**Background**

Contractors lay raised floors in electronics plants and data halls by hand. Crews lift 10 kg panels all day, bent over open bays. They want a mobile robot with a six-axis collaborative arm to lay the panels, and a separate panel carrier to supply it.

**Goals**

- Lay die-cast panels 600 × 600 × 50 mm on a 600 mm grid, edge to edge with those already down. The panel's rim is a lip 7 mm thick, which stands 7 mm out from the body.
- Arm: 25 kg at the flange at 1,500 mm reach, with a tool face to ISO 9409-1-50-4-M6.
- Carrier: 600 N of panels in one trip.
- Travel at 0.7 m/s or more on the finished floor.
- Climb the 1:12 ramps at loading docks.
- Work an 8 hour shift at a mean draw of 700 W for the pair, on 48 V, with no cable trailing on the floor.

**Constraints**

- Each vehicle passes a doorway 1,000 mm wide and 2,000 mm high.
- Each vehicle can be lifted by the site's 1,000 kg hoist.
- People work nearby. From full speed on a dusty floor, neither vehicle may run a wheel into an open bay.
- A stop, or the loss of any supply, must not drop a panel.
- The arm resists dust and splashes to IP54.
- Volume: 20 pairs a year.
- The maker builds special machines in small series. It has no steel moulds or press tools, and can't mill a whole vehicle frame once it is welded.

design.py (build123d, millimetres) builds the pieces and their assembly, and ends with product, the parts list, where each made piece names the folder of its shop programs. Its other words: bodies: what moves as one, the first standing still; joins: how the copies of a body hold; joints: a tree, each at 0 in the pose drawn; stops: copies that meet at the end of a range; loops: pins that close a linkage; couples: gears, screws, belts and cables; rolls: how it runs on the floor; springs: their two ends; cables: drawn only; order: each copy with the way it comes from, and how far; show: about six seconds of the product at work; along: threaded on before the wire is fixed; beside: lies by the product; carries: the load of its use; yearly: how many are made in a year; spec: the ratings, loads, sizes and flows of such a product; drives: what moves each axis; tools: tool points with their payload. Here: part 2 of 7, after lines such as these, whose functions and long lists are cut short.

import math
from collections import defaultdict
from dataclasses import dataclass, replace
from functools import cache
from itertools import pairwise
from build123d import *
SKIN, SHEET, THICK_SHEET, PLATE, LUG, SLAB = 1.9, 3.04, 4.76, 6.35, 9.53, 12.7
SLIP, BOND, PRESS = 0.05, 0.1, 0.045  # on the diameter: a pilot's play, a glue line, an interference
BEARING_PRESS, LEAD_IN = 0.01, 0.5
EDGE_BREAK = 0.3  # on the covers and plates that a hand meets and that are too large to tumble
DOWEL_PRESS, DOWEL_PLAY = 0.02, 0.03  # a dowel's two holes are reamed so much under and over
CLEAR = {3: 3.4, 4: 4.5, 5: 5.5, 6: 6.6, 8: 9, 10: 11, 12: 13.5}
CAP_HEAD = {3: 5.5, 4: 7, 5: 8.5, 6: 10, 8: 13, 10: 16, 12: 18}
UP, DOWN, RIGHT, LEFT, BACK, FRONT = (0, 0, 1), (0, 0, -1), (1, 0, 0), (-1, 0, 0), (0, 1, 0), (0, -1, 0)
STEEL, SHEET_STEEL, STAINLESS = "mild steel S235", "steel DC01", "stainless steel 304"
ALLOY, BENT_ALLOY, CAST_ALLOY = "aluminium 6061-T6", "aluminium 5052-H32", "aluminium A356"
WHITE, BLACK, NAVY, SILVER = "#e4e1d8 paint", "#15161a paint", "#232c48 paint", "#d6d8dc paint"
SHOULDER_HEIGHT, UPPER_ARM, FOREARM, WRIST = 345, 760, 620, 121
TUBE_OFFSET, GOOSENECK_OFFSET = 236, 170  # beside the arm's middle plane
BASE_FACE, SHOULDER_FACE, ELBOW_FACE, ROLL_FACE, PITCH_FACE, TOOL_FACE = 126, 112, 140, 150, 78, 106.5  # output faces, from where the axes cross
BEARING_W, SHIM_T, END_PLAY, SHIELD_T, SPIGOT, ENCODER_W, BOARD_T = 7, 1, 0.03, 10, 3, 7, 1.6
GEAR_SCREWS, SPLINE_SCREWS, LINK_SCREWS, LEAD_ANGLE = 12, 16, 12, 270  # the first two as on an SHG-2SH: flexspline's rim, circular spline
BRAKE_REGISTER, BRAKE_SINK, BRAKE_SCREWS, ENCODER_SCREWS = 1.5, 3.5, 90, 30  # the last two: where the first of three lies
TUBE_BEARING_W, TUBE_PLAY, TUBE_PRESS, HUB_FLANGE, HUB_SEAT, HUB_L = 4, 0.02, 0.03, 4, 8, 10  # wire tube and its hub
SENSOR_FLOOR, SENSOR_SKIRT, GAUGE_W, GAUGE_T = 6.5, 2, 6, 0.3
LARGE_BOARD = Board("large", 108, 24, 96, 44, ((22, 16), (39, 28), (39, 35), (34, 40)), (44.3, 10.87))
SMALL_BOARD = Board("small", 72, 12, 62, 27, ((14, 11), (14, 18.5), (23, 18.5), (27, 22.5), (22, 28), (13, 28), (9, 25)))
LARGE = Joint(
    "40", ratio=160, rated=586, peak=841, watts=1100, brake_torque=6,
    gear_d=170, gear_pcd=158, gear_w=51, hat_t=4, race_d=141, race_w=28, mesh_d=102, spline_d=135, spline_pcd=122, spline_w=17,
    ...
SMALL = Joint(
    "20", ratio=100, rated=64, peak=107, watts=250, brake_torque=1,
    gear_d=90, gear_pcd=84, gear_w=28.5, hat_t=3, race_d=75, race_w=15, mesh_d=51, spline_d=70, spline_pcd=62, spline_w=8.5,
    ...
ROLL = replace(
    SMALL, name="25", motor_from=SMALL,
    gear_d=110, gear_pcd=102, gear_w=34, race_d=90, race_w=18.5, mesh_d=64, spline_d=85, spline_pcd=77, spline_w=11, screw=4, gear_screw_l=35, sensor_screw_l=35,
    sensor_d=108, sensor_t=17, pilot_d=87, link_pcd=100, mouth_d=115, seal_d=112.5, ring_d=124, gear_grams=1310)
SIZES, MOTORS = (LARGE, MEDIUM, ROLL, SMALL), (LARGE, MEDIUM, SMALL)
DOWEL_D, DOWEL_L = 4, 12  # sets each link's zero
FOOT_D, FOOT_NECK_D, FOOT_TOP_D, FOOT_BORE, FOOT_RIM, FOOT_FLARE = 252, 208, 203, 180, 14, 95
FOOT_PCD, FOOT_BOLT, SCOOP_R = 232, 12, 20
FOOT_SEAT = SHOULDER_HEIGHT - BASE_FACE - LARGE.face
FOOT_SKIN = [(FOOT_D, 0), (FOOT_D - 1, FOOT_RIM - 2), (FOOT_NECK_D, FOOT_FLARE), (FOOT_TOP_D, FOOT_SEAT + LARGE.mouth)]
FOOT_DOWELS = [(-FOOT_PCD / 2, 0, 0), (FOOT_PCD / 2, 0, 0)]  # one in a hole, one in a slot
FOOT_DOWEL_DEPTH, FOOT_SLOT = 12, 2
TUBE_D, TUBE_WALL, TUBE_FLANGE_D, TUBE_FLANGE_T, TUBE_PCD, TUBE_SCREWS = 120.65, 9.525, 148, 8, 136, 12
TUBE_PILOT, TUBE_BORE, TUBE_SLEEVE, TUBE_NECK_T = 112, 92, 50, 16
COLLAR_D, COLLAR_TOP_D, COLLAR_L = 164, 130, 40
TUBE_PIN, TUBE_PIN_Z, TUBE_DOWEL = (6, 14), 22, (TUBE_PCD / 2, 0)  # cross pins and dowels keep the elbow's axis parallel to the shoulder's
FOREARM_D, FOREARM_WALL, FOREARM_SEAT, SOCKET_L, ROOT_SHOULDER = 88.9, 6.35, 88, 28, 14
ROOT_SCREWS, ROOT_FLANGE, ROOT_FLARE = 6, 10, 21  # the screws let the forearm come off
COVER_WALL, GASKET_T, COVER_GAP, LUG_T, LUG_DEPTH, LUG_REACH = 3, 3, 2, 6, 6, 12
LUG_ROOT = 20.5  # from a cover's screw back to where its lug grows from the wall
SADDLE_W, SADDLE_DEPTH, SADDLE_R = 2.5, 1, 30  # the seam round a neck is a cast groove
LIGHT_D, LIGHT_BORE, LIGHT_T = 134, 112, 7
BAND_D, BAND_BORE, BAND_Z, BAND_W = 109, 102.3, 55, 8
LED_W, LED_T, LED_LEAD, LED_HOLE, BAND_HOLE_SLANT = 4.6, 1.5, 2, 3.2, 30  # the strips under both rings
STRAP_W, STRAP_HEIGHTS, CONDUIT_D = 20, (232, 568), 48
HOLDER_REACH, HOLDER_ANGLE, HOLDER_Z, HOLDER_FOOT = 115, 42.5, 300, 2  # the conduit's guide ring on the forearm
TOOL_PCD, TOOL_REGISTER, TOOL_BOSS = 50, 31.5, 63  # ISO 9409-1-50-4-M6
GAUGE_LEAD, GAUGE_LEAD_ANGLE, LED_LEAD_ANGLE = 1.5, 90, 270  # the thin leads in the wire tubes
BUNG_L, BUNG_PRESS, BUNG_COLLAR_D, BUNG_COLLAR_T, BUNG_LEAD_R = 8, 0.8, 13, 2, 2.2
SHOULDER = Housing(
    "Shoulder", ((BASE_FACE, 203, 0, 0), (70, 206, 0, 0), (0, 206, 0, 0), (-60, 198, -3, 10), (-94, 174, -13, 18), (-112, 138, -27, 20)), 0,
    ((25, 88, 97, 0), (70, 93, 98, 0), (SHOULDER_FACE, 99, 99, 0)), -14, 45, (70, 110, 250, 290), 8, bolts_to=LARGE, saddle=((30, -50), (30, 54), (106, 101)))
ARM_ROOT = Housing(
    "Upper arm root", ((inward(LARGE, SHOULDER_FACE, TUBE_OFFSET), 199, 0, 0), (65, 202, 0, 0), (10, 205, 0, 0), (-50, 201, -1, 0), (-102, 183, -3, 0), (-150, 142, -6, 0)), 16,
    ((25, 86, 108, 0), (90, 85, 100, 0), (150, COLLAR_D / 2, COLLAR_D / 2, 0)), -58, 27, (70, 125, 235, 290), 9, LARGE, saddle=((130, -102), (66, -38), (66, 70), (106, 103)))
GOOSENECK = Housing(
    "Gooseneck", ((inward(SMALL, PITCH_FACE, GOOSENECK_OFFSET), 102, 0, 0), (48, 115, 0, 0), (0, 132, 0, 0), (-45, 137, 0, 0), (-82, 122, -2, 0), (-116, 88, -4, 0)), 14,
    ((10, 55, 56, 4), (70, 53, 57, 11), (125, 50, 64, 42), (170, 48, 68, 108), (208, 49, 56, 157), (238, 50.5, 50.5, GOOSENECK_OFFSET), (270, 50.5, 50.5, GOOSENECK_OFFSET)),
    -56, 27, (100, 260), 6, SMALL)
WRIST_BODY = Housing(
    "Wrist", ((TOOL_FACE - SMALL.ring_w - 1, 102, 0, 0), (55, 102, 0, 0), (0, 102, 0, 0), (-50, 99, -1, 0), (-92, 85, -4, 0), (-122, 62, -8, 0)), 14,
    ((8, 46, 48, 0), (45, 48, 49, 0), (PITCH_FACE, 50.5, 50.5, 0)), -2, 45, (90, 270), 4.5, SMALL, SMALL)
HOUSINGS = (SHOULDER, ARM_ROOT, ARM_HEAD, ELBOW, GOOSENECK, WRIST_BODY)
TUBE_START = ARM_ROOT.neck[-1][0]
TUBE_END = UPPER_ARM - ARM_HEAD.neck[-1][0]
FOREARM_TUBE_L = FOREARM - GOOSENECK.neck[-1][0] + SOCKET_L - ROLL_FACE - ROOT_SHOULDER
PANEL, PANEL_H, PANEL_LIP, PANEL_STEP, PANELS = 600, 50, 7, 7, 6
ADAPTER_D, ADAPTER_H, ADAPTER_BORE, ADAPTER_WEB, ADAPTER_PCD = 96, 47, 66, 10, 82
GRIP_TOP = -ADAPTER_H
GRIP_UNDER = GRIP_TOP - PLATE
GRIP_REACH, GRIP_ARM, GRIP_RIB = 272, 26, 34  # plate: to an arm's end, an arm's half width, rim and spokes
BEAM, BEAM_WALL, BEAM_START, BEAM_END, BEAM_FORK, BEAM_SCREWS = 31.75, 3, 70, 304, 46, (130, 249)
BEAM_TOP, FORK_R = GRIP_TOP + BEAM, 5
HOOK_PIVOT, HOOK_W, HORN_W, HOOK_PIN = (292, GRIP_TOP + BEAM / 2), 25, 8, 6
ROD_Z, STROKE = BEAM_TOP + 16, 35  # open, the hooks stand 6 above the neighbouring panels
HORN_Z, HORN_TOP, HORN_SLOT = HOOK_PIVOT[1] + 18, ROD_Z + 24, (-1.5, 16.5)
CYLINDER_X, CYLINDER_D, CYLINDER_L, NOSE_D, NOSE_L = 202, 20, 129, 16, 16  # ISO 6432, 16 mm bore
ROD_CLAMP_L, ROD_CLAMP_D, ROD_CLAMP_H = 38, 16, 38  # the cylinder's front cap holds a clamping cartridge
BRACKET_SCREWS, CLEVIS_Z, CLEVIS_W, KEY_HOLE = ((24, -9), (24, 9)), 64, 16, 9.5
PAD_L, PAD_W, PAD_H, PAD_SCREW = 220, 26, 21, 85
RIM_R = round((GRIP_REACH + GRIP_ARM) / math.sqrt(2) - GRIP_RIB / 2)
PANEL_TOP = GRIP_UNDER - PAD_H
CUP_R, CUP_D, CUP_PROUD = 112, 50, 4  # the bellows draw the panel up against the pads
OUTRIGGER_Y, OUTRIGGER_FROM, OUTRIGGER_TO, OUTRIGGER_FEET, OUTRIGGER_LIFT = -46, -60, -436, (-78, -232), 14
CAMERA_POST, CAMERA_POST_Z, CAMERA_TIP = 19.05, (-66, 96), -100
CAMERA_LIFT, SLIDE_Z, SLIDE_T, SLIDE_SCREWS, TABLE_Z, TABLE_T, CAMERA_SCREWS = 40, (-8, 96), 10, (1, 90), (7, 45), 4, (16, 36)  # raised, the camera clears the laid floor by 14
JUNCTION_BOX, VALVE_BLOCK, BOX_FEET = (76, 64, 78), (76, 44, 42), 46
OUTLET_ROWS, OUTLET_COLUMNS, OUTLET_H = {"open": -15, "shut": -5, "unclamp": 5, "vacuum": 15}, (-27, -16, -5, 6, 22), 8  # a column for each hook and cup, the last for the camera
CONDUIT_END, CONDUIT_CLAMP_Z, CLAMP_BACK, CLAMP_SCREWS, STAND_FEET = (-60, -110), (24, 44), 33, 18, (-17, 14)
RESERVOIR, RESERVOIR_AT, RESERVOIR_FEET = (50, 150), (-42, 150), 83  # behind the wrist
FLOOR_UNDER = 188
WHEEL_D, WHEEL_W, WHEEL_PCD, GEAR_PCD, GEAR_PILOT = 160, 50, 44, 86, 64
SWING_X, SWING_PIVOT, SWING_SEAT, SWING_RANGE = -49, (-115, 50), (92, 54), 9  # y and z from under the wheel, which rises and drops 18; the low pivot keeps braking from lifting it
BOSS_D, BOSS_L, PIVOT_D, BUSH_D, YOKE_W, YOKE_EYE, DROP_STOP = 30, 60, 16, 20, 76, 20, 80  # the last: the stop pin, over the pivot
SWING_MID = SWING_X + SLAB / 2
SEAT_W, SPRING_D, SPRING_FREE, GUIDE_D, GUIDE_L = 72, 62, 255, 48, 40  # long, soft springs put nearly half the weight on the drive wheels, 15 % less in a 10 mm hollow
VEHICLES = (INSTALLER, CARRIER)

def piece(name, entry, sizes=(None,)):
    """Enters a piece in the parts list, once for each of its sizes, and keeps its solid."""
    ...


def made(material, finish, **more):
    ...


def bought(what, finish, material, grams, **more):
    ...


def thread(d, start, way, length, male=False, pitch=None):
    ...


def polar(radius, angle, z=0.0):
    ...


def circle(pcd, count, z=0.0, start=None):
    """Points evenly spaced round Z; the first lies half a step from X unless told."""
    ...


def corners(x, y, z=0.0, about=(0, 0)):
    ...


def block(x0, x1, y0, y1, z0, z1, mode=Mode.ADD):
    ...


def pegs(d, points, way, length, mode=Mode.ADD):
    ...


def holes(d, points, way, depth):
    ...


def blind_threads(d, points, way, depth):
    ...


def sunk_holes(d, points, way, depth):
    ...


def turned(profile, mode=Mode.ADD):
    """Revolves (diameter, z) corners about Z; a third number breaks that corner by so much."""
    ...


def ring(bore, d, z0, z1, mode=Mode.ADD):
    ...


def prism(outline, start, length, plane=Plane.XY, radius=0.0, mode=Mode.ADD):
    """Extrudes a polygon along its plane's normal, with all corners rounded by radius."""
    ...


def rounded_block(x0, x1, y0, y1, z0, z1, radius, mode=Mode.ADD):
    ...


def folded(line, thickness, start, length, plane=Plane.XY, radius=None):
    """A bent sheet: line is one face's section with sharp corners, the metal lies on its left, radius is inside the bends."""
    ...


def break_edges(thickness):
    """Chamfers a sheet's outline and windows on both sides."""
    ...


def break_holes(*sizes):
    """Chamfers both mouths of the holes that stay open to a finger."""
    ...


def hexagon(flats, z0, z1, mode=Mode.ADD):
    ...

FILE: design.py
@piece("End shield {}", made(ALLOY, "aluminium"), MOTORS)
def make_end_shield(j):
    top, floor, lip, register = j.can_end + SPIGOT, j.rear_bearing - SHIM_T, j.bearing_d - 5, j.shield_back + BRAKE_REGISTER
    with BuildPart() as shield:
        turned([(lip, register), (j.brake_d + SLIP, register), (j.brake_d + SLIP, j.shield_back, 0.3), (j.can_d - 1, j.shield_back, LEAD_IN), (j.can_d - 1, j.can_end),
                (j.stator_d + BOND - SLIP, j.can_end), (j.stator_d + BOND - SLIP, top, LEAD_IN), (j.bearing_d, top, LEAD_IN), (j.bearing_d, floor), (lip, floor)])
        holes(CLEAR[j.can_screw], circle(j.can_pcd, 4, j.shield_back, 0), UP, SHIELD_T)
        holes(3, circle(j.brake_pcd, 3, j.shield_back, BRAKE_SCREWS), UP, SHIELD_T + SPIGOT)
        blind_threads(3, circle(j.board.pcd, 4, j.shield_back), UP, 6)
        holes(j.motor_lead + 1.5, [polar(j.lead_r, LEAD_ANGLE, j.shield_back)], UP, SHIELD_T + SPIGOT)
    return shield.part


@piece("Rotor shaft {}", made("alloy steel 42CrMo4", "steel"), SIZES)
def make_rotor_shaft(j):
    """Hollow: the wire tube's bearing sits in its rear end, and a seal in its front end."""
    end, seat, shoulder, magnets = j.shaft_end + j.press, j.journal + BEARING_PRESS, j.journal + 3.5, j.rotor_bore - BOND
    rear, front, stop = j.shaft_rear, j.shaft_front, j.rear_bearing + BEARING_W
    bearing, (seal, seal_w) = j.tube_bearing_d - BEARING_PRESS, j.shaft_seal
    with BuildPart() as shaft:
        turned([(j.shaft_bore, rear + TUBE_BEARING_W), (bearing, rear + TUBE_BEARING_W), (bearing, rear, 0.3),
                (end, rear, LEAD_IN), (end, j.shield_back - 0.5), (seat, j.shield_back - 0.5, 0.2), (seat, stop), (shoulder, stop), (shoulder, j.stack_rear),
                (magnets, j.stack_rear, LEAD_IN), (magnets, j.stack_front), (magnets + 4, j.stack_front), (magnets + 4, j.stack_front + 3), (shoulder, j.stack_front + 3),
                (shoulder, j.front_bearing), (seat, j.front_bearing), (seat, j.spline_z, 0.2), (end, j.spline_z), (end, front, LEAD_IN),
                (seal, front, 0.3), (seal, front - seal_w), (j.shaft_bore, front - seal_w)])
    return shaft.part


@piece("Torque sensor {}", made("alloy steel 42CrMo4", "steel"), SIZES)
def make_torque_sensor(j):
    """A torque flange: its floor is screwed to the gear, its rim to the link, and only the thin neck between them carries the torque.
    The floor, set on flange sealant, also shuts the gear's grease in."""
    skirt, skirt_d, top, neck_d = j.gear_top - SENSOR_SKIRT, j.spline_d + 4, j.face + SPIGOT, j.pilot_d - SLIP
    rim, recess = j.sensor_floor + j.neck_l, j.gear_top + HUB_FLANGE
    with BuildPart() as flange:
        turned([(j.spline_d + SLIP, j.gear_top), (j.spline_d + SLIP, skirt, LEAD_IN), (skirt_d, skirt, LEAD_IN), (skirt_d, j.sensor_floor), (neck_d, j.sensor_floor), (neck_d, rim),
                (j.sensor_d, rim), (j.sensor_d, j.face, LEAD_IN), (neck_d, j.face), (neck_d, top, 0.3), (j.sensor_bore, top), (j.sensor_bore, j.sensor_floor),
                (j.hub_d, j.sensor_floor), (j.hub_d, recess, LEAD_IN), (j.hub_flange_d + 1, recess), (j.hub_flange_d + 1, j.gear_top)])
        holes(CLEAR[j.screw], circle(j.spline_pcd, SPLINE_SCREWS, j.sensor_floor), DOWN, SENSOR_FLOOR)
        holes(CLEAR[3], circle(j.hub_pcd, 3, j.sensor_floor), DOWN, SENSOR_FLOOR)
        holes(j.link_screw, circle(j.link_pcd, LINK_SCREWS, j.face), DOWN, j.face - rim)
        holes(DOWEL_D - DOWEL_PRESS, [(*j.dowel_at, j.face)], DOWN, j.face - rim)
    return flange.part


@piece("Strain gauge {}", lambda j: bought(f"semiconductor shear strain gauge, {GAUGE_W} x {j.neck_l - 1}, sealed", "#c98a2e plastic", "PC", 0.01), SIZES)
def make_strain_gauge(j):
    """Four, bonded inside the sensor's neck, make a full bridge that bending leaves in balance."""
    with BuildPart() as gauge:
        ring(j.sensor_bore - 2 * GAUGE_T, j.sensor_bore - 0.04, j.sensor_floor + 0.5, j.sensor_floor + j.neck_l - 0.5)
        block(0, j.sensor_d, -GAUGE_W / 2, GAUGE_W / 2, 0, j.face, Mode.INTERSECT)
    return gauge.part


@piece("Wire tube {}", made(STAINLESS, "stainless steel"), SIZES)
def make_wire_tube(j):
    """Turns with the output: held by its hub in front, and by a ball bearing at the encoder.
    Pushed home, its shoulder stands on that bearing, which sets it lengthwise before the encoder's ring is bonded."""
    journal, top = j.tube_d - TUBE_PLAY, j.gear_top + HUB_SEAT
    with BuildPart() as tube:
        turned([(j.tube_bore, j.encoder_back), (journal, j.encoder_back), (journal, j.tube_shoulder), (j.tube_body, j.tube_shoulder), (j.tube_body, top), (j.tube_bore, top)])
    return tube.part


@piece("Tube hub {}", made("stainless steel 303", "stainless steel"), MOTORS)
def make_tube_hub(j):
    seat, pilot, z = j.tube_body - TUBE_PRESS, j.hub_d - 0.03, j.gear_top
    with BuildPart() as hub:
        turned([(seat, z, LEAD_IN), (j.hub_flange_d, z, 0.3), (j.hub_flange_d, z + HUB_FLANGE, 0.3), (pilot, z + HUB_FLANGE), (pilot, z + HUB_L, LEAD_IN),
                (j.tube_bore, z + HUB_L, 0.8), (j.tube_bore, z + HUB_SEAT), (seat, z + HUB_SEAT)])
        holes(3, circle(j.hub_pcd, 3, z), UP, HUB_FLANGE)
    return hub.part


@piece("Gap ring {}", made(ALLOY, "aluminium"), SIZES)
def make_gap_ring(j):
    """The bright ring at each joint; it carries the lip seal."""
    with BuildPart() as trim:
        turned([(j.seal_d, -SPIGOT), (j.mouth_d - BOND, -SPIGOT, LEAD_IN), (j.mouth_d - BOND, 0), (j.ring_d, 0, LEAD_IN), (j.ring_d, j.ring_w, 1), (j.seal_d, j.ring_w, LEAD_IN)])
    return trim.part


@piece("Servo board {}", made("FR4", "green plastic"), (LARGE_BOARD, SMALL_BOARD))
def make_servo_board(b):
    with BuildPart() as board:
        ring(b.bore, b.d, 0, BOARD_T)
        holes(3.2, circle(b.pcd, 4), UP, BOARD_T)
        if b.plug_pegs:
            holes(3, corners(*b.plug_pegs), UP, BOARD_T)
    return board.part


# ================================================================ Arm links
@cache
def barrel(h, wall=0.0):
    """The barrel's skin, or the room that lies one wall inside it."""
    rows = [*h.barrel[:-1], (h.barrel[-1][0] + wall, *h.barrel[-1][1:])]
    sections = []
    for k, (z, d, shift, tilt) in enumerate(rows):
        a, b = rows[max(k - 1, 0)], rows[min(k + 1, len(rows) - 1)]
        steep = math.hypot(1, (a[1] - b[1]) / 2 / (a[0] - b[0])) if k < len(rows) - 1 else 0.7
        sections.append(Pos(shift, 0, z) * Rot(0, tilt, 0) * Rot(0, 0, 180) * Face(Wire.make_circle(d / 2 - wall * steep)))
    with BuildPart() as skin:
        loft(sections)
        if h.edge:
            fillet(skin.faces().filter_by(GeomType.PLANE).sort_by(Axis.Z)[0].edges(), h.edge - wall)
    return skin.part


@cache
def neck(h, wall=0.0):
    sections = []
    for k, (x, half_y, half_z, shift) in enumerate(h.neck):
        a, b = h.neck[max(k - 1, 0)], h.neck[min(k + 1, len(h.neck) - 1)]
        steep = math.hypot(1, (b[3] - a[3]) / (b[0] - a[0]))
        oval = Wire.make_ellipse(max(half_z - wall * steep, half_y - wall + 0.01), half_y - wall)
        sections.append(Plane((x, 0, shift), x_dir=DOWN, z_dir=RIGHT) * Face(oval))
    with BuildPart() as skin:
        loft(sections)
    return skin.part


@cache
def skin(h, wall=0.0):
    with BuildPart() as whole:
        add(barrel(h, wall))
        add(neck(h, wall))
    return whole.part


@cache
def cast_skin(h):
    """The skin up to the cover's seam, with the groove round the neck."""
    with BuildPart() as body:
        add(skin(h))
        split(bisect_by=h.seam_plane, keep=Keep.BOTTOM)
        if h.saddle:
            with BuildPart(mode=Mode.SUBTRACT):
                folded(h.saddle, SADDLE_W, -120, 240, Plane.XZ, SADDLE_R)
                add(skin(h, SADDLE_DEPTH), mode=Mode.SUBTRACT)
    return body.part


def lug_places(h):
    """Where the cover's screws enter: on the skin, LUG_REACH beyond the seam, with Z pointing out."""
    places = []
    for angle in h.lugs:
        radius, shift = h.barrel[2][1] / 2, 0
        for _ in range(3):
            x = shift + polar(radius, angle)[0]
            z = h.seam - x * math.tan(math.radians(h.slant)) - LUG_REACH / math.cos(math.radians(h.slant))
            a, b = next((a, b) for a, b in pairwise(h.barrel) if b[0] <= z <= a[0])
            part = (a[0] - z) / (a[0] - b[0])
            radius, shift = round((a[1] + part * (b[1] - a[1])) / 2, 1), round(a[2] + part * (b[2] - a[2]), 1)
        out, along = Vector(polar(1, angle)), h.seam_plane.z_dir
        places.append(Location(Plane(Vector(shift, 0, round(z, 1)) + out * radius, x_dir=along, z_dir=out - along * along.dot(out))))
    return places


def neck_flange(h):
    """Thickness, bore, and the diameter and depth of the pilot or socket at the end of the neck."""
    if h.bolts_to:
        return h.bolts_to.wall, h.bolts_to.pilot_d, h.bolts_to.pilot_d, h.bolts_to.wall
    if h is GOOSENECK:
        return SOCKET_L + 6, FOREARM_SEAT - 8, FOREARM_SEAT + BOND, SOCKET_L
    return TUBE_NECK_T, TUBE_PILOT, TUBE_PILOT, TUBE_NECK_T


def back_face_d(j):
    return j.link_pcd + CAP_HEAD[j.link_screw] + 2


@cache
def housing_room(h, stock=0.0):
    """All that is hollow in a housing, out through its three openings; stock stays on the faces that are machined."""
    thick, bore, _, _ = neck_flange(h)
    end, _, _, shift = h.neck[-1]
    rear = h.seat - h.holds.wall if h.holds else h.mouth - LARGE.wall
    with BuildPart() as room:
        add(skin(h, h.wall))
        block(-150, h.barrel[1][1] / 2 + (12 if h is GOOSENECK else 60), -150, 150, rear, h.mouth + 1, Mode.SUBTRACT)
        block(end - thick, end + 1, -150, 150, -150, 300, Mode.SUBTRACT)
        if h is ARM_ROOT:
            with BuildPart(mode=Mode.ADD):
                add(neck(h, h.wall))
                block(end - thick, end + 1, -150, 150, -150, 300, Mode.SUBTRACT)
                pegs(h.holds.mouth_d + 2 * h.wall + 6, [(0, 0, rear - 1)], UP, h.mouth, Mode.SUBTRACT)
                block(0, 75, -150, 150, -150, 300, Mode.SUBTRACT)
        if stock and h.bolts_to:
            pegs(back_face_d(h.bolts_to) - 1, [(end - thick - stock, 0, 0)], RIGHT, stock + 1, Mode.SUBTRACT)
        if stock and not h.holds:
            pegs(back_face_d(LARGE) - 1, [(0, 0, rear - stock)], UP, stock + 1, Mode.SUBTRACT)
        pegs(bore - 2 * stock, [(end - thick - stock * bool(h.bolts_to), 0, shift)], RIGHT, thick + 45)
        if h.holds:
            pegs(h.holds.can_d - 2 * stock, [(0, 0, rear)], UP, h.mouth - rear)
            pegs(h.holds.mouth_d - 2 * stock, [(0, 0, h.seat + stock)], UP, h.mouth - h.seat + 40)
        else:
            pegs(LARGE.pilot_d - 2 * stock, [(0, 0, rear - stock)], UP, LARGE.wall + stock + 40)
    return room.part


@cache
def cover_lugs(h):
    """Tongues that grow from the wall and reach in under the cover."""
    with BuildPart() as lugs:
        with Locations(lug_places(h)):
            with Locations((-9, 0, -LUG_DEPTH - LUG_T / 2)):
                Box(32, 14, LUG_T)
            with Locations((-LUG_ROOT, 0, 0)):
                Box(9, 14, 2 * (LUG_DEPTH + LUG_T))
        add(barrel(h, COVER_WALL), mode=Mode.INTERSECT)
    return lugs.part


BAND_LEAD, BAND_LEAD_WAY = Vector(-WRIST_BODY.barrel[1][1] / 2, 0, BAND_Z + LED_W / 2), Vector(DOWN).rotate(Axis.Y, -BAND_HOLE_SLANT)  # in under the joint's seat


@piece("{} housing", made(CAST_ALLOY, NAVY), HOUSINGS)
def make_housing(h):
    thick, _, socket, depth = neck_flange(h)
    on_neck = lambda points: [(h.neck_end * Pos(*p)).position for p in points]
    with BuildPart() as housing:
        add(cast_skin(h))
        add(housing_room(h), mode=Mode.SUBTRACT)
        add(cover_lugs(h).solids())
        for place in lug_places(h):
            holes(3, [place.position], -Plane(place).z_dir, LUG_DEPTH + LUG_T)
        if j := h.holds:
            blind_threads(j.screw, circle(j.gear_pcd, GEAR_SCREWS, h.seat), DOWN, j.wall + 1)
        else:
            holes(CLEAR[LARGE.link_screw], circle(LARGE.link_pcd, LINK_SCREWS, h.mouth), DOWN, LARGE.wall)
            holes(DOWEL_D + DOWEL_PLAY, [(*LARGE.dowel_at, h.mouth)], DOWN, LARGE.wall)
        if j := h.bolts_to:
            holes(CLEAR[j.link_screw], on_neck(circle(j.link_pcd, LINK_SCREWS)), LEFT, thick)
            holes(DOWEL_D + DOWEL_PLAY, [(h.neck[-1][0], 0, -j.link_pcd / 2)], LEFT, thick)
        elif h is GOOSENECK:
            holes(socket, on_neck([(0, 0, 0)]), LEFT, depth)
            for angle in (90, 270):
                sunk_holes(4, [(h.neck[-1][0] - SOCKET_L / 2, polar(h.neck[-1][1], angle)[1], GOOSENECK_OFFSET)], polar(-1, angle), 8)
        else:
            blind_threads(6, on_neck(circle(TUBE_PCD, TUBE_SCREWS)), LEFT, 10)
            holes(DOWEL_D + DOWEL_PLAY, [(h.neck[-1][0], 0, -TUBE_DOWEL[0])], LEFT, DOWEL_L / 2 + 2)
        if h is WRIST_BODY:
            holes(LED_HOLE, [BAND_LEAD - BAND_LEAD_WAY * 5], BAND_LEAD_WAY, 22)
    return housing.part


@cache
def cover_shell(h):
    with BuildPart() as shell:
        add(skin(h))
        add(skin(h, COVER_WALL), mode=Mode.SUBTRACT)
        split(bisect_by=h.seam_plane, keep=Keep.TOP)
    return shell.part


def light_seat(h):
    z, _, shift, tilt = h.barrel[-1]
    return Pos(shift, 0, z) * Rot(0, tilt + 180, 0)


@piece("{} cover", made("PA12", NAVY), HOUSINGS)
def make_cover(h):
    with BuildPart() as cover:
        add(cover_shell(h))
        split(bisect_by=h.seam_plane.offset(COVER_GAP), keep=Keep.TOP)
        for place in lug_places(h):
            out = Plane(place).z_dir
            pegs(11, [place.position - out * LUG_DEPTH], out, LUG_DEPTH - 2)
            holes(CLEAR[3], [place.position - out * LUG_DEPTH], out, LUG_DEPTH)
            holes(6.2, [place.position - out * 3], out, 8)
        if h is SHOULDER:
            with Locations(light_seat(h)):
                Cylinder(LIGHT_BORE / 2 - 0.2, LIGHT_T, align=(Align.CENTER, Align.CENTER, Align.MIN))
                with Locations((0, 0, -COVER_WALL - 1)):
                    Cylinder(LIGHT_BORE / 2 - COVER_WALL, LIGHT_T + 1, align=(Align.CENTER, Align.CENTER, Align.MIN), mode=Mode.SUBTRACT)
                holes(LED_HOLE, [(0, 0, LED_W / 2)], BACK, LIGHT_BORE / 2)
    return cover.part


@piece("{} gasket", made("foam", "black rubber"), HOUSINGS)
def make_gasket(h):
    """Closed-cell foam, squeezed by a third."""
    rim = cover_shell(h).faces().filter_by(GeomType.PLANE).filter_by(lambda f: abs(h.seam_plane.to_local_coords(f.center()).Z) < 0.01)[0]
    with BuildPart() as gasket:
        extrude(h.seam_plane.to_local_coords(rim), GASKET_T, dir=UP)
    return gasket.part


@dataclass(frozen=True)
class Strip:
    name: str
    d: float  # of the face that it is stuck on


SHOULDER_STRIP, WRIST_STRIP = Strip("Shoulder", LIGHT_BORE - 0.4), Strip("Wrist", WRIST_BODY.barrel[1][1])


@piece("{} LED strip", lambda strip: bought(f"self-adhesive RGB LED strip 24 V 3 W, {round(math.pi * strip.d, -1):.0f} mm long, with a four-core lead", "white plastic", "silicone", 5), (SHOULDER_STRIP, WRIST_STRIP))
def make_led_strip(strip):
    with BuildPart() as tape:
        ring(strip.d + BOND, strip.d + 2 * LED_T, 0.1, LED_W)
    return tape.part


def strip_rebate(strip, bore):
    room = strip.d + 2 * LED_T + 0.6
    return [(bore, LED_W + 0.4), (room, LED_W + 0.4), (room, 0)]


@piece("Shoulder light ring", made("resin", "#35d6ff plastic"))
def make_shoulder_light_ring():
    with BuildPart() as light:
        turned([*strip_rebate(SHOULDER_STRIP, LIGHT_BORE), (LIGHT_D, 0), (LIGHT_D - 10, LIGHT_T), (LIGHT_BORE, LIGHT_T)])
    return light.part


@piece("Wrist light ring", made("resin", "#35b4ff plastic"))
def make_wrist_light_ring():
    with BuildPart() as light:
        turned([*strip_rebate(WRIST_STRIP, BAND_BORE), (BAND_D, 0, 0.5), (BAND_D, BAND_W, 1), (BAND_BORE, BAND_W)])
    return light.part


def scoops():
    """Four pockets in the foot's flare, for the bolts."""
    with Locations(circle(FOOT_NECK_D + 2 * SCOOP_R - 2, 4, FOOT_RIM)):
        Cone(SCOOP_R - 2.5, SCOOP_R - 0.7, FOOT_FLARE, align=(Align.CENTER, Align.CENTER, Align.MIN), mode=Mode.SUBTRACT)


@piece("Arm foot", made(CAST_ALLOY, SILVER))
def make_arm_foot():
    j, top = LARGE, FOOT_SEAT + LARGE.mouth
    with BuildPart() as foot:
        turned([(FOOT_BORE, 0), *FOOT_SKIN, (j.mouth_d, top), (j.mouth_d, FOOT_SEAT),
                (j.can_d, FOOT_SEAT), (j.can_d, FOOT_SEAT - j.wall), (FOOT_BORE - 16, FOOT_SEAT - j.wall), (FOOT_BORE, FOOT_SEAT - j.wall - 8)])
        scoops()
        holes(CLEAR[FOOT_BOLT], circle(FOOT_PCD, 4), UP, FOOT_RIM)
        holes(8 + DOWEL_PLAY, FOOT_DOWELS[:1], UP, FOOT_DOWEL_DEPTH)
        with BuildSketch():
            with Locations(FOOT_DOWELS[1]):
                SlotCenterToCenter(FOOT_SLOT, 8 + SLIP)
        extrude(amount=FOOT_DOWEL_DEPTH, mode=Mode.SUBTRACT)
        holes(j.screw, circle(j.gear_pcd, GEAR_SCREWS, FOOT_SEAT), DOWN, j.wall)
    return foot.part


@piece("Upper arm tube", made(ALLOY, "aluminium"))
def make_upper_arm_tube():
    with BuildPart() as tube:
        ring(TUBE_D - 2 * TUBE_WALL, TUBE_D, TUBE_START + TUBE_FLANGE_T, TUBE_END - TUBE_FLANGE_T)
        holes(TUBE_PIN[0] - DOWEL_PRESS, [(0, 0, z) for z in (TUBE_START + TUBE_PIN_Z, TUBE_END - TUBE_PIN_Z)], RIGHT, TUBE_D)
    return tube.part


@piece("Tube flange", made(ALLOY, "aluminium"))
def make_tube_flange():
    sleeve, top = TUBE_D - 2 * TUBE_WALL - 3 * BOND, TUBE_FLANGE_T + TUBE_SLEEVE
    with BuildPart() as flange:
        turned([(TUBE_BORE, -4, LEAD_IN), (TUBE_PILOT - SLIP, -4, LEAD_IN), (TUBE_PILOT - SLIP, 0), (TUBE_FLANGE_D, 0, LEAD_IN), (TUBE_FLANGE_D, TUBE_FLANGE_T, LEAD_IN),
                (sleeve, TUBE_FLANGE_T), (sleeve, top, 1), (TUBE_BORE, top, LEAD_IN)])
        holes(CLEAR[6], circle(TUBE_PCD, TUBE_SCREWS), UP, TUBE_FLANGE_T)
        holes(DOWEL_D - DOWEL_PRESS, [(*TUBE_DOWEL, 0)], UP, TUBE_FLANGE_T)
        holes(TUBE_PIN[0] + DOWEL_PLAY, [(0, 0, TUBE_PIN_Z)], RIGHT, TUBE_D)
        for angle in (90, 270):
            blind_threads(3, [polar(TUBE_FLANGE_D / 2, angle, TUBE_FLANGE_T / 2)], polar(-1, angle), 8)
    return flange.part


@piece("Collar half", made("PA12", NAVY))
def make_collar_half():
    """Two halves hide the screws at each end of the upper arm tube."""
    with BuildPart() as collar:
        turned([(TUBE_FLANGE_D, 0.3), (COLLAR_D, 0.3, 0.6), (COLLAR_TOP_D, COLLAR_L), (TUBE_D + 0.6, COLLAR_L), (TUBE_D + 0.6, COLLAR_L - 4), (TUBE_FLANGE_D, TUBE_FLANGE_T + 6.3)])
        block(-100, 100, -100, 0.2, 0, COLLAR_L, Mode.SUBTRACT)
        holes(CLEAR[3], [(0, 0, TUBE_FLANGE_T / 2)], BACK, COLLAR_D)
        holes(6.2, [(0, TUBE_FLANGE_D / 2 + 3, TUBE_FLANGE_T / 2)], BACK, 10)
    return collar.part


@piece("Conduit strap", bought("hook-and-loop conduit strap, 20 mm", "black fabric", "fabric", 25))
def make_conduit_strap():
    with BuildPart() as strap:
        ring(TUBE_D, TUBE_D + 5, -STRAP_W / 2, STRAP_W / 2)
        pegs(CONDUIT_D + 6, [(0, (TUBE_D + CONDUIT_D) / 2 + 4, -STRAP_W / 2)], UP, STRAP_W)
        holes(CONDUIT_D + 1, [(0, (TUBE_D + CONDUIT_D) / 2 + 4, -STRAP_W / 2)], UP, STRAP_W)
    return strap.part


@piece("Holder strap", bought("hook-and-loop conduit strap, 20 mm", "black fabric", "fabric", 12))
def make_holder_strap():
    """It lies over the holder's foot."""
    with BuildPart() as strap:
        pegs(FOREARM_D + HOLDER_FOOT + 5, [(HOLDER_FOOT / 2, 0, -STRAP_W / 2)], UP, STRAP_W)
        holes(FOREARM_D + HOLDER_FOOT, [(HOLDER_FOOT / 2, 0, -STRAP_W / 2)], UP, STRAP_W)
    return strap.part


@piece("Conduit holder", bought(f"dress pack holder with a guide ring for {CONDUIT_D} mm conduit", "black plastic", "PA6", 45))
def make_conduit_holder():
    """The conduit slides in the ring as the wrist turns."""
    with BuildPart() as holder:
        block(0, FOREARM_D / 2 + 12, -14, 14, -STRAP_W / 2 - 4, STRAP_W / 2 + 4)
        block(0, HOLDER_REACH, -8, 8, -8, 8)
        pegs(CONDUIT_D + 16, [(HOLDER_REACH, 0, -8)], UP, 16)
        holes(FOREARM_D, [(0, 0, -STRAP_W)], UP, 2 * STRAP_W)
        holes(CONDUIT_D + 8, [(HOLDER_REACH, 0, -8)], UP, 16)
        add(make_holder_strap(), mode=Mode.SUBTRACT)
    return holder.part


@piece("Forearm root", made(ALLOY, NAVY))
def make_forearm_root():
    j, top, outside = ROLL, ROOT_SHOULDER + SOCKET_L, 2 * GOOSENECK.neck[-1][1]
    bore = FOREARM_D - 2 * FOREARM_WALL
    with BuildPart() as root:
        turned([(j.pilot_d, 0, LEAD_IN), (j.ring_d - 1, 0, LEAD_IN), (j.ring_d - 1, ROOT_FLANGE), (outside, ROOT_FLARE), (outside, top, 2), (FOREARM_SEAT + SLIP, top, LEAD_IN),
                (FOREARM_SEAT + SLIP, ROOT_SHOULDER), (bore, ROOT_SHOULDER), (bore, SPIGOT + 1), (j.pilot_d, SPIGOT + 1)])
        holes(CLEAR[j.link_screw], circle(j.link_pcd, LINK_SCREWS), UP, j.wall)
        holes(8, circle(j.link_pcd, LINK_SCREWS, j.wall), UP, top)
        holes(DOWEL_D + DOWEL_PLAY, [(*j.dowel_at, 0)], UP, DOWEL_L / 2 + 2)
        for way in circle(2, ROOT_SCREWS):
            sunk_holes(5, [Vector(way) * outside / 2 + (0, 0, top - SOCKET_L / 2)], -Vector(way), 8)
    return root.part


@piece("Forearm tube", made(ALLOY, "aluminium"))
def make_forearm_tube():
    """Both ends are turned to fit their sockets."""
    bore, seat, end = FOREARM_D - 2 * FOREARM_WALL, SOCKET_L + 0.5, FOREARM_TUBE_L
    with BuildPart() as tube:
        turned([(bore, 0), (FOREARM_SEAT, 0, 0.3), (FOREARM_SEAT, seat), (FOREARM_D, seat + 0.5), (FOREARM_D, end - seat - 0.5), (FOREARM_SEAT, end - seat), (FOREARM_SEAT, end, 0.3), (bore, end)])
        holes(4, [(0, -FOREARM_D, FOREARM_TUBE_L - SOCKET_L / 2)], BACK, 2 * FOREARM_D)
        for way in circle(2, ROOT_SCREWS):
            holes(5, [(0, 0, SOCKET_L / 2)], way, FOREARM_D)
    return tube.part


@piece("Lead bung", bought(f"slit sealing bung for a {SMALL.tube_bore} mm bore and two leads", "black rubber", "rubber EPDM", 1))
def make_lead_bung():
    """Shuts the last joint's wire tube against dust and splashes from the tool's side."""
    stem = SMALL.tube_bore + BUNG_PRESS
    with BuildPart() as bung:
        turned([(0, -BUNG_L), (stem, -BUNG_L, LEAD_IN), (stem, 0), (BUNG_COLLAR_D, 0), (BUNG_COLLAR_D, BUNG_COLLAR_T), (0, BUNG_COLLAR_T)])
        for d, angle in ((GAUGE_LEAD, GAUGE_LEAD_ANGLE), (LED_LEAD, LED_LEAD_ANGLE)):
            holes(d, [polar(BUNG_LEAD_R, angle, -BUNG_L)], UP, BUNG_L + BUNG_COLLAR_T)
    return bung.part


@piece("Tool flange", made(ALLOY, "aluminium"))
def make_tool_flange():
    """The front face is ISO 9409-1-50-4-M6."""
    j, top = SMALL, WRIST - TOOL_FACE
    with BuildPart() as flange:
        turned([(j.pilot_d, 0, LEAD_IN), (j.ring_d - 1, 0, LEAD_IN), (j.ring_d - 1, top - 2, 1), (TOOL_BOSS, top - 2), (TOOL_BOSS, top, LEAD_IN),
                (TOOL_REGISTER, top, LEAD_IN), (TOOL_REGISTER, 6.5), (j.pilot_d, 6.5)])
        holes(CLEAR[j.link_screw], circle(j.link_pcd, LINK_SCREWS), UP, j.wall)
        holes(8, circle(j.link_pcd, LINK_SCREWS, j.wall), UP, top)
        holes(DOWEL_D + DOWEL_PLAY, [(*j.dowel_at, 0)], UP, top)
        holes(6, [*circle(TOOL_PCD, 4), (TOOL_PCD / 2, 0, 0)], UP, top)
    return flange.part


# ================================================================ Gripper
def lugged_box(length, width, height, feet, screw, lug_t=3.0, radius=3.0):
    """A bought unit's case on z = 0, with a screw lug at each end."""
    rounded_block(-length / 2, length / 2, -width / 2, width / 2, 0, height, radius)
    rounded_block(-feet - 1.5 * screw, feet + 1.5 * screw, -min(width / 2 - radius, 3 * screw), min(width / 2 - radius, 3 * screw), 0, lug_t, 2)
    holes(CLEAR[screw], [(-feet, 0, 0), (feet, 0, 0)], UP, lug_t)


def on_rim(angle, along, z=0.0):
    return tuple(Vector(RIM_R, along, z).rotate(Axis.Z, angle))


DIAGONALS = (45, 135, 225, 315)
BRACKETS = (Pos(CYLINDER_X - CYLINDER_L - SKIN, 0), Pos(CYLINDER_X, 0))  # rear, front

CONDUIT_STAND = Pos(CONDUIT_END[0] + CLAMP_BACK, CONDUIT_END[1])


def stand_feet(z):
    return [(STAND_FEET[0], s * STAND_FEET[1], z) for s in (-1, 1)]


def clamp_screws(x):
    return [(x, s * CLAMP_SCREWS, sum(CONDUIT_CLAMP_Z) / 2) for s in (-1, 1)]


@piece("Gripper adapter", made(ALLOY, "aluminium"))
def make_gripper_adapter():
    """The spigot and screw holes mate with ISO 9409-1-50-4-M6."""
    with BuildPart() as adapter:
        turned([(ADAPTER_BORE, GRIP_TOP, LEAD_IN), (ADAPTER_D, GRIP_TOP, LEAD_IN), (ADAPTER_D, -8), (ADAPTER_D - 16, 0), (TOOL_REGISTER - 2 * SLIP, 0),
                (TOOL_REGISTER - 2 * SLIP, 4, LEAD_IN), (20, 4), (20, -ADAPTER_WEB), (ADAPTER_BORE, -ADAPTER_WEB)])
        holes(CLEAR[6], circle(TOOL_PCD, 4), DOWN, ADAPTER_WEB)
        holes(6 - DOWEL_PRESS, [(TOOL_PCD / 2, 0, 0)], DOWN, ADAPTER_WEB)
        blind_threads(5, circle(ADAPTER_PCD, 4, GRIP_TOP), UP, 12)
    return adapter.part


@piece("Gripper plate", made(ALLOY, "aluminium"))
def make_gripper_plate():
    rim, spoke = GRIP_REACH + GRIP_ARM - GRIP_RIB * math.sqrt(2), GRIP_RIB / math.sqrt(2)
    side = GRIP_ARM + GRIP_RIB
    window = [(side + spoke, side), (rim - side, side), ((rim + spoke) / 2, (rim - spoke) / 2)]
    with BuildPart() as plate:
        prism([tuple(Vector(GRIP_REACH, y).rotate(Axis.Z, 90 * k))[:2] for k in range(4) for y in (-GRIP_ARM, GRIP_ARM)], GRIP_UNDER, PLATE, radius=8)
        for k in range(4):
            for mirror_y in (1, -1):
                prism([tuple(Vector(x, mirror_y * y).rotate(Axis.Z, 90 * k))[:2] for x, y in window], GRIP_UNDER, PLATE, radius=8, mode=Mode.SUBTRACT)
        holes(ADAPTER_BORE, [(0, 0, GRIP_TOP)], DOWN, PLATE)
        holes(CLEAR[5], circle(ADAPTER_PCD, 4, GRIP_TOP), DOWN, PLATE)
        holes(5, [*(p for r in BEAM_SCREWS for p in circle(2 * r, 4, GRIP_TOP, 0)), *((x, OUTRIGGER_Y, GRIP_TOP) for x in OUTRIGGER_FEET)], DOWN, PLATE)
        holes(10.5, circle(2 * CUP_R, 4, GRIP_TOP), DOWN, PLATE)
        holes(4, [on_rim(a, s * PAD_SCREW, GRIP_TOP) for a in DIAGONALS for s in (-1, 1)] + [on_rim(a, s * BOX_FEET, GRIP_TOP) for a in DIAGONALS[:2] for s in (-1, 1)], DOWN, PLATE)
        holes(4, [(CONDUIT_STAND * Pos(*p)).position for p in stand_feet(GRIP_TOP)] + lug_points(RESERVOIR_AT, RESERVOIR_FEET, GRIP_TOP, True), DOWN, PLATE)
        break_edges(PLATE)
        break_holes(ADAPTER_BORE)
    return plate.part


@piece("Gripper beam", made(ALLOY, "aluminium"))
def make_gripper_beam():
    inside = BEAM / 2 - BEAM_WALL
    with BuildPart() as beam:
        block(BEAM_START, BEAM_END, -BEAM / 2, BEAM / 2, GRIP_TOP, BEAM_TOP)
        block(BEAM_START, BEAM_END, -inside, inside, GRIP_TOP + BEAM_WALL, BEAM_TOP - BEAM_WALL, Mode.SUBTRACT)
        rounded_block(BEAM_END - BEAM_FORK, BEAM_END + 10, -inside, inside, GRIP_TOP, BEAM_TOP, FORK_R, Mode.SUBTRACT)
        holes(HOOK_PIN, [(HOOK_PIVOT[0], -BEAM, HOOK_PIVOT[1])], BACK, 2 * BEAM)
        holes(CLEAR[5], [(x, 0, GRIP_TOP) for x in BEAM_SCREWS], UP, BEAM_WALL)
        holes(KEY_HOLE, [(x, 0, BEAM_TOP) for x in BEAM_SCREWS], DOWN, BEAM_WALL)
        holes(3, [(place * Pos(*p, BEAM_TOP)).position for place in BRACKETS for p in BRACKET_SCREWS], DOWN, BEAM_WALL)
    return beam.part


def hook_outline():
    """Seen from the side, closed, with the toe under the panel's lip. A panel tilted 60 degrees pushes the rod with 90 N."""
    x, z = HOOK_PIVOT
    edge, toe = PANEL / 2 + 1, PANEL_TOP - PANEL_LIP - 1
    return [(x - 9, HORN_TOP), (x - 9, z - 10), (edge, z - 28), (edge, toe), (edge - 7, toe), (edge - 7, toe - 6), (edge + 11, toe - 9), (edge + 15, z - 4), (x + 9, z + 14), (x + 9, HORN_TOP)]


@piece("Hook finger", made(ALLOY, "aluminium"))
def make_hook_finger():
    x, z = HOOK_PIVOT
    with BuildPart() as hook:
        prism(hook_outline(), -HOOK_W / 2, HOOK_W, Plane.XZ, 2.5)
        for side in (-1, 1):
            block(x - 20, x + 20, side * HORN_W / 2, side * HOOK_W, HORN_Z, HORN_TOP, Mode.SUBTRACT)
        with BuildSketch(Plane.XZ):
            with Locations((x, ROD_Z + sum(HORN_SLOT) / 2)):
                SlotCenterToCenter(HORN_SLOT[1] - HORN_SLOT[0], HOOK_PIN + 0.1, rotation=90)
            with Locations((x, z)):
                Circle((HOOK_PIN + 0.03) / 2)
        extrude(amount=HOOK_W, both=True, mode=Mode.SUBTRACT)
    return hook.part


@piece("Cylinder bracket", made(BENT_ALLOY, "aluminium"))
def make_cylinder_bracket():
    with BuildPart() as bracket:
        folded([(0, ROD_Z + 14), (0, BEAM_TOP), (BRACKET_SCREWS[0][0] + 7, BEAM_TOP)], SKIN, -15, 30, Plane.XZ)
        holes(NOSE_D + 0.5, [(0, 0, ROD_Z)], RIGHT, SKIN)
        holes(CLEAR[3], [(*p, BEAM_TOP) for p in BRACKET_SCREWS], UP, SKIN)
    return bracket.part


CYLINDER = f"double-acting air cylinder ISO 6432, 16 mm bore, {STROKE} mm stroke, with a spring-applied rod clamp 180 N and reed switch"
PISTON_Z = -ROD_CLAMP_L - 16


@piece("Hook cylinder", bought(CYLINDER, "stainless steel", "aluminium", 170,
                               threads=[thread(NOSE_D, (0, 0, z), way, NOSE_L, True, 1.5) for z, way in ((0, UP), (-CYLINDER_L, DOWN))]))
def make_hook_cylinder():
    """Without air the clamp grips the rod."""
    with BuildPart() as cylinder:
        turned([(0, -CYLINDER_L - NOSE_L), (NOSE_D, -CYLINDER_L - NOSE_L), (NOSE_D, -CYLINDER_L), (CYLINDER_D, -CYLINDER_L),
                (CYLINDER_D, -CYLINDER_L + 14), (17.5, -CYLINDER_L + 14), (17.5, -ROD_CLAMP_L - 14), (CYLINDER_D, -ROD_CLAMP_L - 14), (CYLINDER_D, 0),
                (NOSE_D, 0), (NOSE_D, NOSE_L), (6.05, NOSE_L), (6.05, PISTON_Z), (16, PISTON_Z), (16, PISTON_Z - 8 - STROKE), (0, PISTON_Z - 8 - STROKE)])
        pegs(ROD_CLAMP_D, [(-4, 0, -ROD_CLAMP_L / 2)], LEFT, ROD_CLAMP_H - 4)
    return cylinder.part


@piece("Hook piston", bought(CYLINDER, "stainless steel", "steel", 33, threads=[thread(6, (0, 0, CLEVIS_Z), UP, 7, True)]))
def make_hook_piston():
    with BuildPart() as piston:
        turned([(0, PISTON_Z - 8), (15.95, PISTON_Z - 8), (15.95, PISTON_Z), (6, PISTON_Z), (6, CLEVIS_Z + 7), (0, CLEVIS_Z + 7)])
    return piston.part


@piece("Rod clevis", bought("rod clevis M6 with a long fork", "zinc steel", "steel", 25, threads=[thread(6, (0, 0, CLEVIS_Z), UP, 8)]))
def make_rod_clevis():
    pin = HOOK_PIVOT[0] - CYLINDER_X
    with BuildPart() as clevis:
        block(-6, 6, -CLEVIS_W / 2, CLEVIS_W / 2, CLEVIS_Z, pin + 7)
        block(-6, 6, -HORN_W / 2 - 0.2, HORN_W / 2 + 0.2, CLEVIS_Z + 8, pin + 7, Mode.SUBTRACT)
        holes(6, [(0, 0, CLEVIS_Z)], UP, 8)
        holes(HOOK_PIN, [(0, -CLEVIS_W / 2, pin)], BACK, CLEVIS_W)
    return clevis.part


@dataclass(frozen=True)
class Pin:
    name: str
    grip: float


PIVOT_PIN, ROD_PIN, CLIP_T, CLIP_PLAY = Pin("Hook", BEAM), Pin("Clevis", CLEVIS_W), 0.7, 0.3


@piece("{} pin", lambda pin: bought(f"grooved clevis pin {HOOK_PIN} x {math.ceil(pin.grip + 3)}", "zinc steel", "steel", round(0.3 * pin.grip)), (PIVOT_PIN, ROD_PIN))
def make_grooved_pin(pin):
    d, groove, end = HOOK_PIN - 0.03, pin.grip + CLIP_PLAY, math.ceil(pin.grip + 3)
    with BuildPart() as bolt:
        turned([(0, -2), (10, -2, LEAD_IN), (10, 0), (d, 0), (d, groove), (5, groove), (5, groove + CLIP_T + 0.05), (d, groove + CLIP_T + 0.05), (d, end, LEAD_IN), (0, end)])
    return bolt.part


@piece("Pin clip", {"bought": "DIN6799 5", "finish": "blackened steel"})
def make_pin_clip():
    with BuildPart() as clip:
        ring(5, 11, 0, CLIP_T)
        block(0, 6, -2.05, 2.05, 0, CLIP_T, Mode.SUBTRACT)
    return clip.part


@piece("Nose nut", {"bought": "ISO4035 M16x1.5"})
def make_nose_nut():
    with BuildPart() as nut:
        hexagon(24, 0, 8)
        holes(NOSE_D, [(0, 0, 0)], UP, 8)
    return nut.part


@piece("Cup nut", {"bought": "ISO4035 M10"})
def make_cup_nut():
    with BuildPart() as nut:
        hexagon(16, 0, 5)
        holes(10, [(0, 0, 0)], UP, 5)
    return nut.part


@piece("Suction cup", bought(f"bellows suction cup {CUP_D} mm on an M10 stem", "black rubber", "rubber NBR", 45, threads=[thread(10, (0, 0, 0), UP, 16, True)]))
def make_suction_cup():
    with BuildPart() as cup:
        turned([(4, 30), (8, 30), (8, 16), (10, 16), (10, 0), (20, 0), (20, -5), (40, -10), (26, -16), (CUP_D, -PAD_H - CUP_PROUD), (CUP_D - 4, -PAD_H - CUP_PROUD), (20, -17), (4, -17)])
    return cup.part


@piece("Contact pad", made("acetal (POM)", "#3a3d42 plastic"))
def make_contact_pad():
    with BuildPart() as pad:
        block(-PAD_W / 2, PAD_W / 2, -PAD_L / 2, PAD_L / 2, -PAD_H, 0)
        holes(CLEAR[4], [(0, s * PAD_SCREW, 0) for s in (-1, 1)], DOWN, PAD_H)
        holes(8, [(0, s * PAD_SCREW, -PAD_H) for s in (-1, 1)], UP, PAD_H - 14)
    return pad.part


@piece("Outrigger", made(ALLOY, "#eceae4 paint"))
def make_outrigger():
    inside, low = BEAM / 2 - BEAM_WALL, GRIP_TOP + OUTRIGGER_LIFT
    with BuildPart() as outrigger:
        block(OUTRIGGER_TO - CAMERA_POST, OUTRIGGER_FROM, -BEAM / 2, BEAM / 2, low, low + BEAM)
        block(OUTRIGGER_TO - CAMERA_POST, OUTRIGGER_FROM, -inside, inside, low + BEAM_WALL, low + BEAM - BEAM_WALL, Mode.SUBTRACT)
        holes(CLEAR[5], [(x, 0, low) for x in OUTRIGGER_FEET], UP, BEAM_WALL)
        holes(KEY_HOLE, [(x, 0, low + BEAM) for x in OUTRIGGER_FEET], DOWN, BEAM_WALL)
        for d, side in ((CLEAR[4], -1), (7.5, 1)):
            holes(d, [(OUTRIGGER_TO - CAMERA_POST / 2, side * BEAM / 2, low + BEAM / 2 + s * 7) for s in (-1, 1)], (0, -side, 0), BEAM_WALL)
        holes(10, [(OUTRIGGER_TO + x, -BEAM, low + BEAM / 2) for x in (45, 70)], BACK, 2 * BEAM)
        chamfer(faces().filter_by(Axis.X).edges(), EDGE_BREAK)
        break_holes(KEY_HOLE, 10)
    return outrigger.part


@piece("Outrigger spacer", bought(f"round spacer 16 x 5.5 x {OUTRIGGER_LIFT}", "aluminium", "aluminium", 7))
def make_outrigger_spacer():
    with BuildPart() as spacer:
        ring(CLEAR[5], 16, 0, OUTRIGGER_LIFT)
    return spacer.part


@piece("Camera post", made(ALLOY, "#eceae4 paint"))
def make_camera_post():
    middle = GRIP_TOP + OUTRIGGER_LIFT + BEAM / 2
    with BuildPart() as post:
        block(-CAMERA_POST / 2, CAMERA_POST / 2, -CAMERA_POST, 0, *CAMERA_POST_Z)
        blind_threads(4, [(0, 0, middle + s * 7) for s in (-1, 1)], FRONT, 9)
        holes(CLEAR[4], [(-CAMERA_POST / 2, -CAMERA_POST / 2, z) for z in SLIDE_SCREWS], RIGHT, CAMERA_POST)
    return post.part


SLIDE = f"double-acting air cylinder with a guided slide table, 8 mm bore, {CAMERA_LIFT} mm stroke, with reed switches"
CAMERA_X = SLIDE_T + TABLE_T


@piece("Camera slide", bought(SLIDE, "aluminium", "aluminium", 70, threads=[thread(4, (0, 0, z), RIGHT, SLIDE_T) for z in SLIDE_SCREWS]))
def make_camera_slide():
    with BuildPart() as body:
        block(0, SLIDE_T, -9, 9, *SLIDE_Z)
        block(3, 7, -6, 6, TABLE_Z[0], TABLE_Z[1] + CAMERA_LIFT, Mode.SUBTRACT)
        block(7, SLIDE_T, -3, 3, TABLE_Z[0], TABLE_Z[1] + CAMERA_LIFT, Mode.SUBTRACT)
        holes(4, [(0, 0, z) for z in SLIDE_SCREWS], RIGHT, SLIDE_T)
    return body.part


@piece("Camera table", bought(SLIDE, "aluminium", "aluminium", 20, threads=[thread(3, (CAMERA_X, 0, z), LEFT, 9) for z in CAMERA_SCREWS]))
def make_camera_table():
    play = 0.03
    with BuildPart() as table:
        block(3 + play, 7 - play, play - 6, 6 - play, *TABLE_Z)
        block(7 - play, SLIDE_T + play, play - 3, 3 - play, *TABLE_Z)
        block(SLIDE_T + play, CAMERA_X, -9, 9, *TABLE_Z)
        holes(3, [(CAMERA_X, 0, z) for z in CAMERA_SCREWS], LEFT, 9)
    return table.part


@piece("Seat camera", bought("pencil camera with laser range sensor, 24 V, Ethernet on an M12 plug", "#d9dadc paint", "aluminium", 160))
def make_seat_camera():
    """Down, it looks past the panel's edge at the frame of the open bay; it is raised before the panel goes down."""
    with BuildPart() as camera:
        rounded_block(0, 16, -9, 9, 2, CAMERA_POST_Z[1] - 8, 2)
        holes(CLEAR[3], [(0, 0, z) for z in CAMERA_SCREWS], RIGHT, 16)
        holes(6.2, [(16, 0, z) for z in CAMERA_SCREWS], LEFT, 3.5)
        rounded_block(0, 16, -9, 6, CAMERA_TIP + 12, 4, 2)
        pegs(14, [(8, -1.5, CAMERA_TIP + 12)], DOWN, 12)
    return camera.part


@piece("Conduit stand", made(BENT_ALLOY, "aluminium"))
def make_conduit_stand():
    with BuildPart() as stand:
        folded([(STAND_FEET[0] - 12, GRIP_TOP), (SHEET, GRIP_TOP), (SHEET, CONDUIT_CLAMP_Z[1])], SHEET, -28, 56, Plane.XZ)
        holes(CLEAR[4], stand_feet(GRIP_TOP), UP, SHEET)
        holes(CLEAR[4], clamp_screws(0), RIGHT, SHEET)
    return stand.part


@piece("Conduit clamp", bought(f"end clamp with strain relief for {CONDUIT_D} mm corrugated conduit", "black plastic", "PA6", 45, threads=[thread(4, p, LEFT, 9) for p in clamp_screws(0)]))
def make_conduit_clamp():
    low, high = CONDUIT_CLAMP_Z
    with BuildPart() as clamp:
        pegs(CONDUIT_D + 11, [(-CLAMP_BACK, 0, low)], UP, high - low)
        block(-CLAMP_BACK + 10, 0, -25, 25, low, high)
        holes(CONDUIT_D + 0.5, [(-CLAMP_BACK, 0, low)], UP, high - low)
        holes(4, clamp_screws(0), LEFT, 9)
    return clamp.part


@piece("Junction box", bought("field I/O box with CAN, 24 V 3 A, 16 inputs and 16 outputs, IP67", "#aab4c0 plastic", "PC", 260))
def make_junction_box():
    with BuildPart() as box:
        lugged_box(*JUNCTION_BOX, BOX_FEET, 4, 4)
        pegs(20, [(0, JUNCTION_BOX[1] / 2, JUNCTION_BOX[2] - 18)], BACK, 14)
    return box.part


@piece("Valve block", bought("valve terminal 24 V: a latching 5/2 valve for the hooks, a 3/2 valve for their rod clamps, a 5/2 valve for the camera slide, "
                             "a vacuum ejector that runs when unpowered, with check valve and vacuum switch, and a latching valve that joins the cups to its reservoir or blows them off", "aluminium", "aluminium", 520))
def make_valve_block():
    """Each row of push-in outlets is one gallery. The air comes in at one end, the plug is at the other."""
    length, _, height = VALVE_BLOCK
    *hooks, camera = OUTLET_COLUMNS
    with BuildPart() as valves:
        lugged_box(*VALVE_BLOCK, BOX_FEET, 4, 4)
        pegs(8, [(x, y, height) for x in hooks for y in OUTLET_ROWS.values()] + [(camera, y, height) for y in (-5, 5)], UP, OUTLET_H)
        for side in (-1, 1):
            pegs(13, [(side * length / 2, 0, height - 12)], (side, 0, 0), 3)
    return valves.part


@piece("Vacuum reservoir", bought("vacuum reservoir 0.25 litre with feet and a 6 mm push-in port", "aluminium", "aluminium", 170))
def make_vacuum_reservoir():
    """Should the air fail too, it holds a panel on the cups for just under a minute from 0.5 bar of vacuum, at a leak of 0.1 litre a minute: 0.25 x (0.5 - 0.125) / 0.1 = 0.94."""
    d, length = RESERVOIR
    with BuildPart() as tank:
        pegs(d, [(0, -length / 2, d / 2 + 1)], BACK, length)
        fillet(tank.edges().filter_by(GeomType.CIRCLE), 6)
        rounded_block(-10, 10, -RESERVOIR_FEET - 6, RESERVOIR_FEET + 6, 0, 4, 2)
        holes(CLEAR[4], lug_points((0, 0), RESERVOIR_FEET, along_y=True), UP, 4)
    return tank.part


# ================================================================ Running gear, shared by both vehicles
def on_axle(radius_pcd, count, x):
    return [(x, y, WHEEL_D / 2 + z) for y, z, _ in circle(radius_pcd, count)]


def gear_motor(share, threads):
    return lambda v: bought(f"brushless servo gear motor 48 V {v.watts} W, planetary gearbox 30:1, {v.rated} N m at the flange, encoder, power-off brake 3 N m with hand release", "black paint", "steel", round(share * (3500 + 4 * v.watts)), threads=threads)


@piece("{} wheel motor", gear_motor(0.9, [thread(6, (x, y, 0), DOWN, 12) for x, y, _ in circle(GEAR_PCD, 6)]), VEHICLES)
def make_wheel_motor(v):
    with BuildPart() as motor_case:
        turned([(0, -66), (100, -66, 2), (100, 0), (GEAR_PILOT - SLIP, 0), (GEAR_PILOT - SLIP, 10, LEAD_IN), (40 + SLIP, 10), (40 + SLIP, -10), (50 + SLIP, -10), (50 + SLIP, -30), (0, -30)])
        rounded_block(-40, 40, -40, 40, -140 - v.watts / 10, -66, 10)
        holes(6, circle(GEAR_PCD, 6), DOWN, 12)
    return motor_case.part


@piece("{} wheel flange", gear_motor(0.1, [thread(6, (x, y, 24), DOWN, 12) for x, y, _ in circle(WHEEL_PCD, 6)]), VEHICLES)
def make_wheel_flange(v):
    with BuildPart() as flange:
        turned([(0, -30 + SLIP), (50, -30 + SLIP), (50, -10 - SLIP), (40, -10 - SLIP), (40, 11), (58, 11), (58, 24), (28 - SLIP, 24), (28 - SLIP, 30, LEAD_IN), (0, 30)])
        holes(6, circle(WHEEL_PCD, 6, 24), DOWN, 12)
    return flange.part


@piece("Drive wheel", bought(f"drive wheel {WHEEL_D} x {WHEEL_W}, polyurethane tyre on a steel centre", "#8a4a2a plastic", "TPU", 3200))
def make_drive_wheel():
    with BuildPart() as wheel:
        turned([(28, 0, LEAD_IN), (WHEEL_D, 0, 3), (WHEEL_D, WHEEL_W, 3), (118, WHEEL_W), (112, 10), (28, 10)])
        holes(CLEAR[6], circle(WHEEL_PCD, 6), UP, 10)
    return wheel.part


@piece("Swing arm", made(STEEL, BLACK))
def make_swing_arm():
    """At the top of the wheel's travel the horn over the spring seat lies on the floor plate; at the bottom the lug over the pivot meets the stop pin."""
    (pivot_y, pivot_z), (seat_y, seat_z) = SWING_PIVOT, SWING_SEAT
    swung = lambda y, z, angle: tuple(Vector(y, z).rotate(Axis.Z, angle) + SWING_PIVOT)[:2]
    horn = [swung(seat_y - pivot_y + y, FLOOR_UNDER - pivot_z, -SWING_RANGE) for y in (10, -25)]
    lug = [swung(y - PIVOT_D / 2, DROP_STOP + z, SWING_RANGE) for y, z in ((0, -35), (0, 12), (-20, 12))]
    tail = seat_y + SEAT_W / 2 + 4
    with BuildPart() as arm:
        prism([(pivot_y - 26, 24), (20, 24), (tail, seat_z - 14), (tail, seat_z + 20), *horn, (seat_y - 40, 142), (-40, 142), *lug], SWING_X, SLAB, Plane.YZ, 6)
        holes(GEAR_PILOT + 0.3, [(SWING_X, 0, WHEEL_D / 2)], RIGHT, SLAB)
        holes(CLEAR[6], on_axle(GEAR_PCD, 6, SWING_X), RIGHT, SLAB)
        holes(BOSS_D + 0.3, [(SWING_X, *SWING_PIVOT)], RIGHT, SLAB)
    return arm.part


@piece("Swing boss", made(STEEL, BLACK))
def make_swing_boss():
    with BuildPart() as boss:
        turned([(BUSH_D, -BOSS_L / 2, LEAD_IN), (BOSS_D + 4, -BOSS_L / 2, LEAD_IN), (BOSS_D + 4, -SLAB / 2), (BOSS_D, -SLAB / 2), (BOSS_D, BOSS_L / 2, LEAD_IN), (BUSH_D, BOSS_L / 2, LEAD_IN)])
    return boss.part


@piece("Spring seat", made(STEEL, BLACK))
def make_spring_seat():
    with BuildPart() as seat:
        block(-SEAT_W / 2, SEAT_W / 2, -SEAT_W / 2, SEAT_W / 2, -PLATE, 0)
        sunk_holes(8, [(0, 0, -PLATE)], UP, PLATE)
    return seat.part


@piece("Swing bush", bought(f"flanged sintered bronze bush {PIVOT_D} x {BUSH_D} x 16", "bronze", "sintered bronze", 16))
def make_swing_bush():
    with BuildPart() as bush:
        turned([(PIVOT_D + SLIP, -14), (BUSH_D + PRESS, -14, LEAD_IN), (BUSH_D + PRESS, 0), (24, 0), (24, 2), (PIVOT_D + SLIP, 2)])
    return bush.part


YOKE_IN = BOSS_L / 2 + 2.3
YOKE_OUT = YOKE_IN + LUG
YOKE_SCREWS = corners(16, 27, FLOOR_UNDER - LUG, (SWING_MID, SWING_PIVOT[0]))


@piece("Swing yoke", made(STEEL, BLACK))
def make_swing_yoke():
    """The base on which the two cheeks are welded."""
    with BuildPart() as yoke:
        rounded_block(-YOKE_OUT - 10, YOKE_OUT + 10, -YOKE_W / 2, YOKE_W / 2, FLOOR_UNDER - LUG, FLOOR_UNDER, 4)
        holes(CLEAR[8], [(x - SWING_MID, y - SWING_PIVOT[0], z) for x, y, z in YOKE_SCREWS], UP, LUG)
    return yoke.part
